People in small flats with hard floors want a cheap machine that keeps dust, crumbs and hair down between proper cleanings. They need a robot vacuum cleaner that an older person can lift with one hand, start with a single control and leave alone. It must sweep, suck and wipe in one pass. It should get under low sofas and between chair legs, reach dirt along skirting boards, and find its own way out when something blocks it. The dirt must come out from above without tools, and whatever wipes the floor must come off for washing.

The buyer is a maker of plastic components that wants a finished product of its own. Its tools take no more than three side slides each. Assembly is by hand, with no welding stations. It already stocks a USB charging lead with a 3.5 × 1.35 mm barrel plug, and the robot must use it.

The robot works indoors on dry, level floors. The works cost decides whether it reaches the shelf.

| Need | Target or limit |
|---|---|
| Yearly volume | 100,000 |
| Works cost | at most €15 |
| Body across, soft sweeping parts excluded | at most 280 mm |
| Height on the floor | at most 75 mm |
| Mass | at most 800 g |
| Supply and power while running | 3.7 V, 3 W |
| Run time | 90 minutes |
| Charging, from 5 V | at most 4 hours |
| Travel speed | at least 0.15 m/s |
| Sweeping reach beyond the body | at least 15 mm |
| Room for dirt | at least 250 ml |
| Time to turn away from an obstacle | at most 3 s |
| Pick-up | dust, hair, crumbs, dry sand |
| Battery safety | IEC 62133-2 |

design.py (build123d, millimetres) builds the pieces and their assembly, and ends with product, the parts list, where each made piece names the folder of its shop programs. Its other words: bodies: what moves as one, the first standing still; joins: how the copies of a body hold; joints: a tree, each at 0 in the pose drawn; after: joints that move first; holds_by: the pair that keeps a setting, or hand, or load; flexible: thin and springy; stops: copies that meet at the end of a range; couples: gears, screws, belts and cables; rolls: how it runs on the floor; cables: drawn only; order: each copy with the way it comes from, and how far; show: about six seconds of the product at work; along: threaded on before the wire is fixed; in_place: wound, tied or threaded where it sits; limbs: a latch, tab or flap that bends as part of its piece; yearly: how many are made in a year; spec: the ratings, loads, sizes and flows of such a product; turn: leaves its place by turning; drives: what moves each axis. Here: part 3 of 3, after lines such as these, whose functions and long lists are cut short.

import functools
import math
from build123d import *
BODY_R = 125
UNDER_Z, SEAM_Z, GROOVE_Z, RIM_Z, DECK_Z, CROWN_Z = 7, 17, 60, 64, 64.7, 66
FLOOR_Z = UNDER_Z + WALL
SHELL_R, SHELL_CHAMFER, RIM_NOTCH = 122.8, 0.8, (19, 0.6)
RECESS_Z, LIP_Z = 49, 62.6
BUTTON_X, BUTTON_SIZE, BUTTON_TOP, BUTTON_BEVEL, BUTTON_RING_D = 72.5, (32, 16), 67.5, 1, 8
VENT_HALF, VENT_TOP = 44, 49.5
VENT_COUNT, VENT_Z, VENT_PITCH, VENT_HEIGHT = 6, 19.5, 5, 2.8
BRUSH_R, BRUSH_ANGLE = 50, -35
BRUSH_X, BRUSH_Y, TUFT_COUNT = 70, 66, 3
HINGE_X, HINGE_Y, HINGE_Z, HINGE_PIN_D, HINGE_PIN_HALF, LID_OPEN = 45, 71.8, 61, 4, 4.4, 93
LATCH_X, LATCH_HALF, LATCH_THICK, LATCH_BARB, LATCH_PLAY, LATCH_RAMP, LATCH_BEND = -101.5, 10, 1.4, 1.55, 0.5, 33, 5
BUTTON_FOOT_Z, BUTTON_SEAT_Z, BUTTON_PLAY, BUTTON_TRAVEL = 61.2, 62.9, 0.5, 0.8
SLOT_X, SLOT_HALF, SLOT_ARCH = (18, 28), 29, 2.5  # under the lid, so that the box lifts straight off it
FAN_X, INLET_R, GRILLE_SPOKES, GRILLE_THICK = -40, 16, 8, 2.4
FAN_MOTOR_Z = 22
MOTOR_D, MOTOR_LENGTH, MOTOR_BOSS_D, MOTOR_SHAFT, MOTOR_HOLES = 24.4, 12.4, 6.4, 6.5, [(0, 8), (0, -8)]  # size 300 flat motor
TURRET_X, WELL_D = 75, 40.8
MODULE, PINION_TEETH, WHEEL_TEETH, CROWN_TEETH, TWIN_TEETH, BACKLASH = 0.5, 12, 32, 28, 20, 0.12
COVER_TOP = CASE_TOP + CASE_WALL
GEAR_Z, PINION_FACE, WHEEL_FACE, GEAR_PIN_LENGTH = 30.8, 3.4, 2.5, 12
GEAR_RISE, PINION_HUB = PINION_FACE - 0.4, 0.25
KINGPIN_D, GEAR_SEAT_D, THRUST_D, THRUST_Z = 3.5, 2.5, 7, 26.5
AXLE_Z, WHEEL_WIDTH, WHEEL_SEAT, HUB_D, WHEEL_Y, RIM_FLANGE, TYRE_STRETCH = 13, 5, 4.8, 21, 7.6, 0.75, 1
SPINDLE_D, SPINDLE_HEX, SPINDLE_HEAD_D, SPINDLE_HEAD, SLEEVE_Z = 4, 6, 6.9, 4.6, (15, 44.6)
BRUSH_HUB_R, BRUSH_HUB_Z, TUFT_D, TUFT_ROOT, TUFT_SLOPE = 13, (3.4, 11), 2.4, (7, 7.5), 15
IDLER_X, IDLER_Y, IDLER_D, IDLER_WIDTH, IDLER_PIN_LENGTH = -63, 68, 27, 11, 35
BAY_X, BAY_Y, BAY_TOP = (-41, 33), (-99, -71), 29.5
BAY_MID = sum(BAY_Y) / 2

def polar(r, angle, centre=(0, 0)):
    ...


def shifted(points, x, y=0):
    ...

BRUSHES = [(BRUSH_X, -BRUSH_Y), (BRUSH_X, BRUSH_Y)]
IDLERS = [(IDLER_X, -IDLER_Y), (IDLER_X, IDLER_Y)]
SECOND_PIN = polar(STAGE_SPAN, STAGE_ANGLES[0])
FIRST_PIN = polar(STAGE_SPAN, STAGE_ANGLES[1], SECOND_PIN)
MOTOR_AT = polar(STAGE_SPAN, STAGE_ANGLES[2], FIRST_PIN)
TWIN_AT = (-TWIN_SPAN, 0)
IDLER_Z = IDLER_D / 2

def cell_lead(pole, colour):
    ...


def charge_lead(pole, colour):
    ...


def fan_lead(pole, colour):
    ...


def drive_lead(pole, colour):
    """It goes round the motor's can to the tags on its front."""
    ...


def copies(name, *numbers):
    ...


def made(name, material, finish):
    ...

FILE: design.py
def spinning(name, at, z, on="frame", axis=(0, 0, 1)):
    return {"name": name, "type": "hinge", "on": on, "moves": name, "at": [*at, z], "axis": list(axis)}


def put(names, way, travel):
    return {"put": [names] if isinstance(names, str) else names, "from": list(way), "travel": travel}


UP, DOWN, LEFT, RIGHT = (0, 0, 1), (0, 0, -1), (0, 1, 0), (0, -1, 0)
ANTHRACITE, BLACK, WHITE = "#38373d plastic", "black plastic", "white plastic"
DECK_GREY = "#7b7a84 plastic"
STEEL = "cold-heading steel C10C"
STAGE, CROWN_RATIO = WHEEL_TEETH / PINION_TEETH, CROWN_TEETH / PINION_TEETH
MOTOR_THREADS = [{"male": False, "d": 2, "pitch": 0.4, "from": [x, y, 0], "to": [x, y, -2.4]} for x, y in MOTOR_HOLES]
DRIVE_MOTOR, FAN_MOTOR = "brushed DC motor size 300, 3.7 V 1 W, 7000 rpm, knurled shaft", "brushed DC motor size 300, 3.7 V 2 W, 10000 rpm, knurled shaft"
SWITCH = "tactile switch 6 x 6 x 8.5 with rubber plunger, 12 V 50 mA, 5 N, makes at 0.4 of 1.2 mm stroke"
PATCH = "hook-and-loop pair 25 x 30, adhesive hook, sew-on loop"
CELL = "lithium-ion cell 18650, 3.7 V 1500 mAh, with protection board (overcharge, undervoltage, 3 A cut-off), NTC thermistor and leads"
HEADERS = {"Cell socket-1": "Cell lead plug-1", "Lead socket-1": "Lead plug-1", "Charge lead socket-1": "Charge lead plug-1", "Drive lead socket-1": "Drive lead plug-1"}
SWIVEL_ROLL = round(360 * CROWN_RATIO * (WHEEL_Y + WHEEL_WIDTH / 2) / AXLE_Z)  # what the pinion turns in the turret while one tyre rolls once round the kingpin
FIRST_AT, SECOND_AT, DRIVE_AT, TWIN_SHAFT_AT = shifted([FIRST_PIN, SECOND_PIN, MOTOR_AT, TWIN_AT], TURRET_X)

product = {
    "name": "Robot vacuum cleaner, 250 mm",
    "yearly": 100000,
    "pieces": {
        **made("Base", "ABS", ANTHRACITE), **made("Upper shell", "ABS", DECK_GREY), **made("Lid", "ABS", DECK_GREY),
        **made("Front ring", "ABS", ANTHRACITE), **made("Rear ring", "ABS", ANTHRACITE),
        **made("Button", "PC", "#7889b4 plastic"),  # tinted, translucent
        **made("Hinge cradle", "ABS", BLACK), **made("Battery door", "ABS", ANTHRACITE),
        **made("Dust box", "PS", "clear"), **made("Box cover", "ABS", "light grey plastic"), **made("Filter frame", "ABS", WHITE), **made("Filter cloth", "fabric", "white fabric"),
        **made("Inlet gasket", "foam", "black foam"), **made("Fan gasket", "foam", "black foam"), **made("Cell pad", "foam", "black foam"),
        **made("Scraper", "rubber EPDM", "black rubber"), **made("Clamp bar", "ABS", BLACK), **made("Mop cloth", "fabric", "light grey fabric"),
        **made("Blower housing", "ABS", BLACK), **made("Blower cover", "ABS", BLACK), **made("Impeller", "PP", "#dcdce4 plastic"),
        **made("Gear case", "acetal (POM)", BLACK), **made("Gear cover", "acetal (POM)", BLACK), **made("Turret", "PA6", BLACK), **made("Turret cap", "ABS", BLACK),
        **made("Pinion", "acetal (POM)", WHITE), **made("First cluster gear", "PA6", WHITE), **made("Second cluster gear", "acetal (POM)", WHITE),
        **made("Output gear", "PA6", WHITE), **made("Crown gear", "PA6", WHITE), **made("Pulley gear", "acetal (POM)", WHITE), **made("Brush pulley", "acetal (POM)", WHITE),
        **made("Drive wheel", "PP", BLACK), **made("Tyre", "rubber NR", "black rubber"), **made("Idler wheel", "PP", BLACK), **made("Brush hub", "PP", BLACK),
        **made("Brush bush", "acetal (POM)", WHITE),
        **made("Main shaft", STEEL, "nickel"), **made("Twin shaft", STEEL, "nickel"), **made("Drive axle", STEEL, "nickel"), **made("Brush spindle", STEEL, "nickel"),
        **made("Board", "FR4", "green"),
        "Drive motor": {"bought": DRIVE_MOTOR, "material": "steel", "finish": "zinc steel", "grams": 15, "threads": MOTOR_THREADS},
        "Drive rotor": {"bought": DRIVE_MOTOR, "material": "steel", "finish": "steel", "grams": 6},
        "Fan motor": {"bought": FAN_MOTOR, "material": "steel", "finish": "zinc steel", "grams": 15, "threads": MOTOR_THREADS},
        "Fan rotor": {"bought": FAN_MOTOR, "material": "steel", "finish": "steel", "grams": 6},
        "Cell": {"bought": CELL, "material": "steel", "finish": "#8a68b0 plastic", "grams": 42},
        "Bay plug": {"bought": "keyed in-line plug pair, 3 poles, 3 A", "material": "PA6", "finish": "red plastic", "grams": 0.8},
        "Charging socket": {"bought": "barrel socket 3.5 x 1.35, 5 V 1 A", "material": "PBT-GF30", "finish": BLACK, "grams": 0.7},
        "Switch body": {"bought": SWITCH, "material": "PA6", "finish": BLACK, "grams": 0.2},
        "Switch plunger": {"bought": SWITCH, "material": "PA6", "finish": BLACK, "grams": 0.1},
        "Cell socket": {"bought": "JST PH header S3B-PH-K, 2 A", "material": "PA6", "finish": WHITE, "grams": 0.2},
        "Lead socket": {"bought": "JST PH header S2B-PH-K, 2 A", "material": "PA6", "finish": WHITE, "grams": 0.15},
        "Cell lead plug": {"bought": "JST PH plug PHR-3, 2 A", "material": "PA6", "finish": WHITE, "grams": 0.15},
        "Lead plug": {"bought": "JST PH plug PHR-2, 2 A", "material": "PA6", "finish": WHITE, "grams": 0.1},
        "Charge lead socket": {"bought": "JST XH header S2B-XH-A, 3 A", "material": "PA6", "finish": WHITE, "grams": 0.3},
        "Charge lead plug": {"bought": "JST XH plug XHP-2, 3 A", "material": "PA6", "finish": WHITE, "grams": 0.15},
        "Drive lead socket": {"bought": "JST ZH header S2B-ZR-SM4A-TF, 1 A", "material": "PA6", "finish": WHITE, "grams": 0.1},
        "Drive lead plug": {"bought": "JST ZH plug ZHR-2, 1 A", "material": "PA6", "finish": WHITE, "grams": 0.05},
        "Belt": {"bought": "square rubber belt 1.2 x 165", "material": "rubber NBR", "finish": "black rubber", "grams": 0.3},
        "Tuft": {"bought": "tuft of nylon bristles 0.2 x 43", "material": "PA6", "finish": BLACK, "grams": 0.2, "flexible": True},
        "Hook patch": {"bought": PATCH, "material": "fabric", "finish": "white fabric", "grams": 0.3},
        "Loop patch": {"bought": PATCH, "material": "fabric", "finish": "white fabric", "grams": 0.3},
        "Gear pin": {"bought": f"ISO2338 2x{GEAR_PIN_LENGTH}"},
        "Idler pin": {"bought": f"ISO2338 2x{IDLER_PIN_LENGTH}"},
        "Motor screw": {"bought": "ISO7045 M2x4"},  # with a thread-locking patch
        "Shell screw": {"bought": "TAPPING 2.9x9.5"},
        "Clamp screw": {"bought": "TAPPING 2.2x6.5"},
        **{f"{place} screw": {"bought": "TAPPING 2.2x9.5"} for place in ("Cradle", "Board", "Door", "Blower", "Cover", "Gearbox", "Turret")},
    },
    "bodies": {
        "frame": ["Base-1"],
        "turret": ["Turret-1", "Turret cap-1", *copies("Turret screw", 1, 2)],
        "drive axle": ["Drive axle-1", "Crown gear-1", *copies("Drive wheel", 1, 2), *copies("Tyre", 1, 2)],
        "main shaft": ["Main shaft-1", "Pinion-2", "Output gear-1", "Pulley gear-1"],
        "second cluster": ["Second cluster gear-1"],
        "first cluster": ["First cluster gear-1"],
        "drive rotor": ["Drive rotor-1", "Pinion-1"],
        "twin shaft": ["Twin shaft-1", "Pulley gear-2"],
        "right brush": ["Brush spindle-1", "Brush pulley-1", "Brush hub-1", *copies("Tuft", 1, 2, 3)],
        "left brush": ["Brush spindle-2", "Brush pulley-2", "Brush hub-2", *copies("Tuft", 4, 5, 6)],
        "impeller": ["Fan rotor-1", "Impeller-1"],
        "right idler": ["Idler wheel-1"],
        "left idler": ["Idler wheel-2"],
        "lid": ["Lid-1"],
        "button": ["Button-1", "Switch plunger-1"],
    },
    "joins": [
        ["Front ring-1", "Upper shell-1", "snap"], ["Rear ring-1", "Upper shell-1", "snap"],
        *[[pin, "Base-1", "snap"] for pin in copies("Idler pin", 1, 2)], *[[pin, "Gear case-1", "press"] for pin in copies("Gear pin", 1, 2)],
        # Every shaft is knurled where it is pressed in; the knurls are drawn plain
        ["Pinion-1", "Drive rotor-1", "press"], ["Impeller-1", "Fan rotor-1", "press"], ["Pulley gear-2", "Twin shaft-1", "press"],
        *[[gear, "Main shaft-1", "press"] for gear in ("Pinion-2", "Output gear-1", "Pulley gear-1")],
        *[[part, "Drive axle-1", "press"] for part in ("Crown gear-1", *copies("Drive wheel", 1, 2))],
        *[[f"Tyre-{n}", f"Drive wheel-{n}", "press"] for n in (1, 2)],  # stretched on between the rim's flanges
        *[[f"{part}-{n}", f"Brush spindle-{n}", join] for part, join in (("Brush pulley", "press"), ("Brush hub", "snap")) for n in (1, 2)],
        *[[f"Tuft-{k + 1}", f"Brush hub-{k // TUFT_COUNT + 1}", "press"] for k in range(2 * TUFT_COUNT)],  # each is driven in with a wire staple, which isn't drawn
        ["Button-1", "Switch plunger-1", "rests"],
        *[[part, "Board-1", "solder"] for part in ("Switch body-1", *HEADERS)], *[[plug, socket, "press"] for socket, plug in HEADERS.items()],
        ["Box cover-1", "Dust box-1", "snap"], ["Filter cloth-1", "Filter frame-1", "glue"],
        ["Inlet gasket-1", "Base-1", "glue"], ["Fan gasket-1", "Blower cover-1", "glue"], ["Cell pad-1", "Battery door-1", "glue"],
        *[[f"Hook patch-{n}", "Base-1", "glue"] for n in (1, 2)], *[[f"Loop patch-{n}", "Mop cloth-1", "sew"] for n in (1, 2)],
    ],
    "joints": [
        # The turret turns on the main shaft, its kingpin, so its heading is "main shaft" + "turret"; its collar carries the weight.
        # Pinion and crown gear are a differential. Tyre scrub and the collar hold the heading while the shaft turns the wheels (about 5 mN m with the cloth).
        # When the body is blocked, one tyre slips and the other rolls the turret round: 10 to 13 mN m for a second or so, of the 28 at stall.
        spinning("main shaft", (TURRET_X, 0), GEAR_Z),
        spinning("turret", (TURRET_X, 0), THRUST_Z, "main shaft"),
        spinning("drive axle", (TURRET_X, 0), AXLE_Z, "turret", LEFT),
        spinning("second cluster", SECOND_AT, GEAR_Z),
        spinning("first cluster", FIRST_AT, GEAR_Z + GEAR_RISE),
        spinning("drive rotor", DRIVE_AT, COVER_TOP),
        spinning("twin shaft", TWIN_SHAFT_AT, COVER_TOP),
        spinning("right brush", BRUSHES[0], SLEEVE_Z[1]),
        spinning("left brush", BRUSHES[1], SLEEVE_Z[1]),
        spinning("impeller", (FAN_X, 0), FAN_MOTOR_Z),
        spinning("right idler", IDLERS[0], IDLER_Z, axis=LEFT),
        spinning("left idler", IDLERS[1], IDLER_Z, axis=LEFT),
        # The barb's ramp bends the latch as the lid is lifted; it is listed as a move of its own
        {"name": "lid", "type": "hinge", "on": "frame", "moves": "lid", "at": [HINGE_X, 0, HINGE_Z], "axis": list(LEFT), "range": [0, LID_OPEN], "after": {"latch": LATCH_BEND}},
        {"name": "button", "type": "slide", "on": "frame", "moves": "button", "at": [BUTTON_X, 0, BUTTON_SEAT_Z], "axis": list(DOWN), "range": [0, BUTTON_TRAVEL],
         "holds_by": ["Switch plunger-1", "Switch body-1"]},
    ],
    "limbs": [{"name": "latch", "of": "Lid-1", "box": [[LATCH_X - 2.5, -LATCH_HALF - 0.5, RECESS_Z - 8], [LATCH_X + 2.5, LATCH_HALF + 0.5, LIP_Z - 0.2]],
               "at": [LATCH_X + LATCH_THICK / 2, 0, LIP_Z - 0.2], "axis": list(RIGHT), "range": [0, LATCH_BEND]}],
    "stops": [
        {"joint": "lid", "at": 0, "between": ["Lid-1", "Upper shell-1"]}, {"joint": "lid", "at": LID_OPEN, "between": ["Lid-1", "Upper shell-1"]},
        {"joint": "button", "at": BUTTON_TRAVEL, "between": ["Button-1", "Board-1"]},  # its upper stop is inside the switch
    ],
    "couples": [
        {"follows": "drive axle", "drive": "turret", "ratio": -1 / CROWN_RATIO, "between": ["Crown gear-1", "Pinion-2"]},
        {"follows": "second cluster", "drive": "main shaft", "ratio": -STAGE, "between": ["Second cluster gear-1", "Output gear-1"]},
        {"follows": "first cluster", "drive": "second cluster", "ratio": -STAGE, "between": ["First cluster gear-1", "Second cluster gear-1"]},
        {"follows": "drive rotor", "drive": "first cluster", "ratio": -STAGE, "between": ["Pinion-1", "First cluster gear-1"]},
        {"follows": "twin shaft", "drive": "main shaft", "ratio": -1, "between": ["Pulley gear-2", "Pulley gear-1"]},
        {"follows": "right brush", "drive": "main shaft", "between": ["Brush pulley-1", "Pulley gear-1"], "belt": "Belt-1"},
        {"follows": "left brush", "drive": "twin shaft", "between": ["Brush pulley-2", "Pulley gear-2"], "belt": "Belt-2"},
    ],
    # The drive motor gives 0.6 mN m at 7000 rpm and 2.1 at stall. Through 19 : 1 it turns the main shaft at 370 rpm,
    # and from there the wheels at 158 rpm (17 mN m, 0.21 m/s), the turret and both brushes (about 140 rpm).
    "drives": [
        {"joint": "main shaft", "by": ["Drive motor-1", "Drive rotor-1"], "rated": 0.008, "peak": 0.028, "speed": 2215},
        {"joint": "impeller", "by": ["Fan motor-1", "Fan rotor-1"], "rated": 0.0012, "peak": 0.004, "speed": 60000},
    ],
    "rolls": {"along": [1, 0, 0], "wheels": [["drive axle", "Tyre-1", "Tyre-2"], ["right idler", "Idler wheel-1"], ["left idler", "Idler wheel-2"]], "driven_by": "drive axle"},
    # Rails. VBAT: the cell, 3.7 V, 0.8 A running and 2 A at start, through its own protection board, by the cell lead to BT1 and the fuse F1.
    #        VUSB: the charging socket, 5 V 0.5 A, by the charge lead to J2, through the fuse F2, the clamp D5 and the diode D6 to the charger U1,
    #        which reads the cell's thermistor on BT1.
    # Drive motor, 0.25 A and 0.9 A stalled: MOSFET Q1, diode D1 and shunt R12, by the drive lead from J3.
    # Fan motor, 0.55 A and 1.8 A stalled: MOSFET Q2, diode D2 and shunt R16, by the fan lead from J4.
    # The button's switch SW1 is on the board. At a short press the controller U2 ramps up one motor after the other; the next press, a stall,
    # a low cell or the charging plug stops both. The lamps D3 and D4 stand under the button's hollow and glow through it.
    # The dab of glue on each soldered tag isn't drawn
    "cables": [
        *cell_lead(0, "red"), *cell_lead(1, "black"), *cell_lead(2, "yellow"),
        charge_lead(0, "red"), charge_lead(1, "black"), fan_lead(0, "red"), fan_lead(1, "white"), drive_lead(0, "white"), drive_lead(1, "black"),
    ],
    "order": [
        put("Base-1", UP, 50),
        *[step for n in (1, 2) for step in (
            {"group": f"idler {n}", "steps": [put(f"Idler wheel-{n}", UP, 30), put(f"Idler pin-{n}", LEFT, 30)]}, put(f"@idler {n}", DOWN, 30))],
        put("Scraper-1", UP, 30), put("Clamp bar-1", UP, 30), put(copies("Clamp screw", 1, 2, 3), UP, 30),
        {"group": "blower", "steps": [
            put("Blower housing-1", UP, 30), put(["Fan motor-1", "Fan rotor-1"], DOWN, 30), put(copies("Motor screw", 1, 2), UP, 15), put("Impeller-1", UP, 25)]},
        put("@blower", UP, 40), put("Blower cover-1", UP, 30), put(copies("Blower screw", 1, 2, 3, 4), UP, 30),
        {"group": "gearbox", "steps": [
            put("Gear case-1", UP, 30), put(copies("Gear pin", 1, 2), UP, 20), put("Turret-1", DOWN, 15), put("Pinion-2", LEFT, 15),
            {"group": "main shaft", "steps": [put("Main shaft-1", UP, 10), put("Output gear-1", UP, 25)]}, put("@main shaft", UP, 35),
            put("Second cluster gear-1", UP, 25), put("First cluster gear-1", UP, 25),
            {"group": "cover", "steps": [
                put("Gear cover-1", UP, 20), put(["Drive motor-1", "Drive rotor-1"], UP, 15), put(copies("Motor screw", 3, 4), DOWN, 15), put("Pinion-1", DOWN, 10),
                put("Twin shaft-1", DOWN, 20), put("Pulley gear-2", UP, 15)]},
            put("@cover", UP, 25), put(copies("Cover screw", 1, 2, 3), UP, 20), put("Pulley gear-1", UP, 15),
            {"group": "axle", "steps": [
                put("Drive axle-1", UP, 10), put("Crown gear-1", RIGHT, 25), put("Drive wheel-1", RIGHT, 10), put("Drive wheel-2", LEFT, 10), put("Tyre-1", RIGHT, 10), put("Tyre-2", LEFT, 10)]},
            put("@axle", DOWN, 25), put("Turret cap-1", DOWN, 15), put(copies("Turret screw", 1, 2), DOWN, 15)]},
        put("@gearbox", UP, 50), put(copies("Gearbox screw", 1, 2, 3, 4), UP, 35),
        *[step for n in (1, 2) for step in (
            {"group": f"spindle {n}", "steps": [put(f"Brush spindle-{n}", UP, 10), put(f"Brush bush-{n}", UP, 45)]}, put(f"@spindle {n}", DOWN, 50))],
        put(copies("Brush bush", 3, 4), UP, 15), put(copies("Brush pulley", 1, 2), UP, 15),
        {"put": copies("Belt", 1, 2), "in_place": "wound"},  # endless belts, stretched over their pulleys
        put(["Inlet gasket-1", "Fan gasket-1", "Charging socket-1"], UP, 40),
        {"group": "board", "steps": [put("Board-1", UP, 10), put(["Switch body-1", "Switch plunger-1"], UP, 10), put(list(HEADERS), UP, 10)]},
        put("@board", UP, 20), put(copies("Board screw", 1, 2, 3, 4), UP, 20),
        put(["Cell lead plug-1", "Lead plug-1", "Charge lead plug-1"], (-1, 0, 0), 8), put("Drive lead plug-1", (1, 0, 0), 6), put("Button-1", UP, 15),
        {"group": "top", "steps": [
            put("Upper shell-1", UP, 60),
            {"group": "dust box", "steps": [
                put("Dust box-1", UP, 10), {"group": "filter", "steps": [put("Filter frame-1", UP, 10), put("Filter cloth-1", (1, 0, 0), 10)]},
                put("@filter", UP, 30), put("Box cover-1", UP, 10)]},
            put("@dust box", UP, 45),
            {"put": ["Lid-1"], "turn": {"at": [HINGE_X, 0, HINGE_Z], "axis": list(LEFT), "angle": 90}, "path": [[-21.5, 0, 0], [0, 0, 30]]},
            put(copies("Hinge cradle", 1, 2), DOWN, 50), put(copies("Cradle screw", 1, 2, 3, 4), DOWN, 50),
            put(["Front ring-1", "Rear ring-1"], UP, 50)]},
        put("@top", UP, 60), put(copies("Shell screw", 1, 2, 3, 4, 5, 6), DOWN, 50),
        put(["Cell-1", "Bay plug-1"], DOWN, 30),
        {"group": "door", "steps": [put("Battery door-1", UP, 10), put("Cell pad-1", UP, 10)]},
        {"put": ["@door"], "turn": {"at": [BAY_X[1] + 1.7, BAY_MID, FLOOR_Z], "axis": list(RIGHT), "angle": 12}, "path": [[-3.5, 0, -0.7], [0, 0, -15]]},
        put("Door screw-1", DOWN, 15),
        *[step for n in (0, 1) for step in (
            {"group": f"brush {n + 1}", "steps": [put(f"Brush hub-{n + 1}", UP, 10), *[
                put(f"Tuft-{n * TUFT_COUNT + k + 1}", (*polar(1, (1 - 2 * n) * BRUSH_ANGLE + 360 * k / TUFT_COUNT), -math.tan(math.radians(TUFT_SLOPE))), 12) for k in range(TUFT_COUNT)]]},
            put(f"@brush {n + 1}", DOWN, 20))],
        put(copies("Hook patch", 1, 2), DOWN, 10),
        {"group": "mop", "steps": [put("Mop cloth-1", UP, 10), put(copies("Loop patch", 1, 2), UP, 10)]}, put("@mop", DOWN, 10),
    ],
    "show": [
        {"move": {"button": BUTTON_TRAVEL}, "seconds": 0.2}, {"move": {"button": 0}, "seconds": 0.2},
        {"move": {"main shaft": 1260, "turret": -1260, "impeller": 3600}, "seconds": 1.4, "steady": True},
        {"move": {"main shaft": 1620 + SWIVEL_ROLL, "turret": -1260 - SWIVEL_ROLL, "impeller": 6840}, "seconds": 1.3, "steady": True},
        {"move": {"main shaft": 2520 + SWIVEL_ROLL, "turret": -2160 - SWIVEL_ROLL, "impeller": 9360}, "seconds": 1, "steady": True},
        {"move": {"latch": LATCH_BEND}, "seconds": 0.2}, {"move": {"lid": LID_OPEN}, "seconds": 0.9}, {"move": {"lid": 0}, "seconds": 0.9}, {"move": {"latch": 0}, "seconds": 0.2},
    ],
    "spec": {"size": [None, 2 * BODY_R, 68], "grams": 625, "volts": 3.7, "watts": 3, "run_hours": 1.5,
             "flows": [{"of": "air", "in": [sum(SLOT_X) / 2, 0, UNDER_Z + 1], "out": [-SHELL_R + 1, VENT_HALF / 4, VENT_Z + VENT_HEIGHT / 2], "bore": 2}]},
}
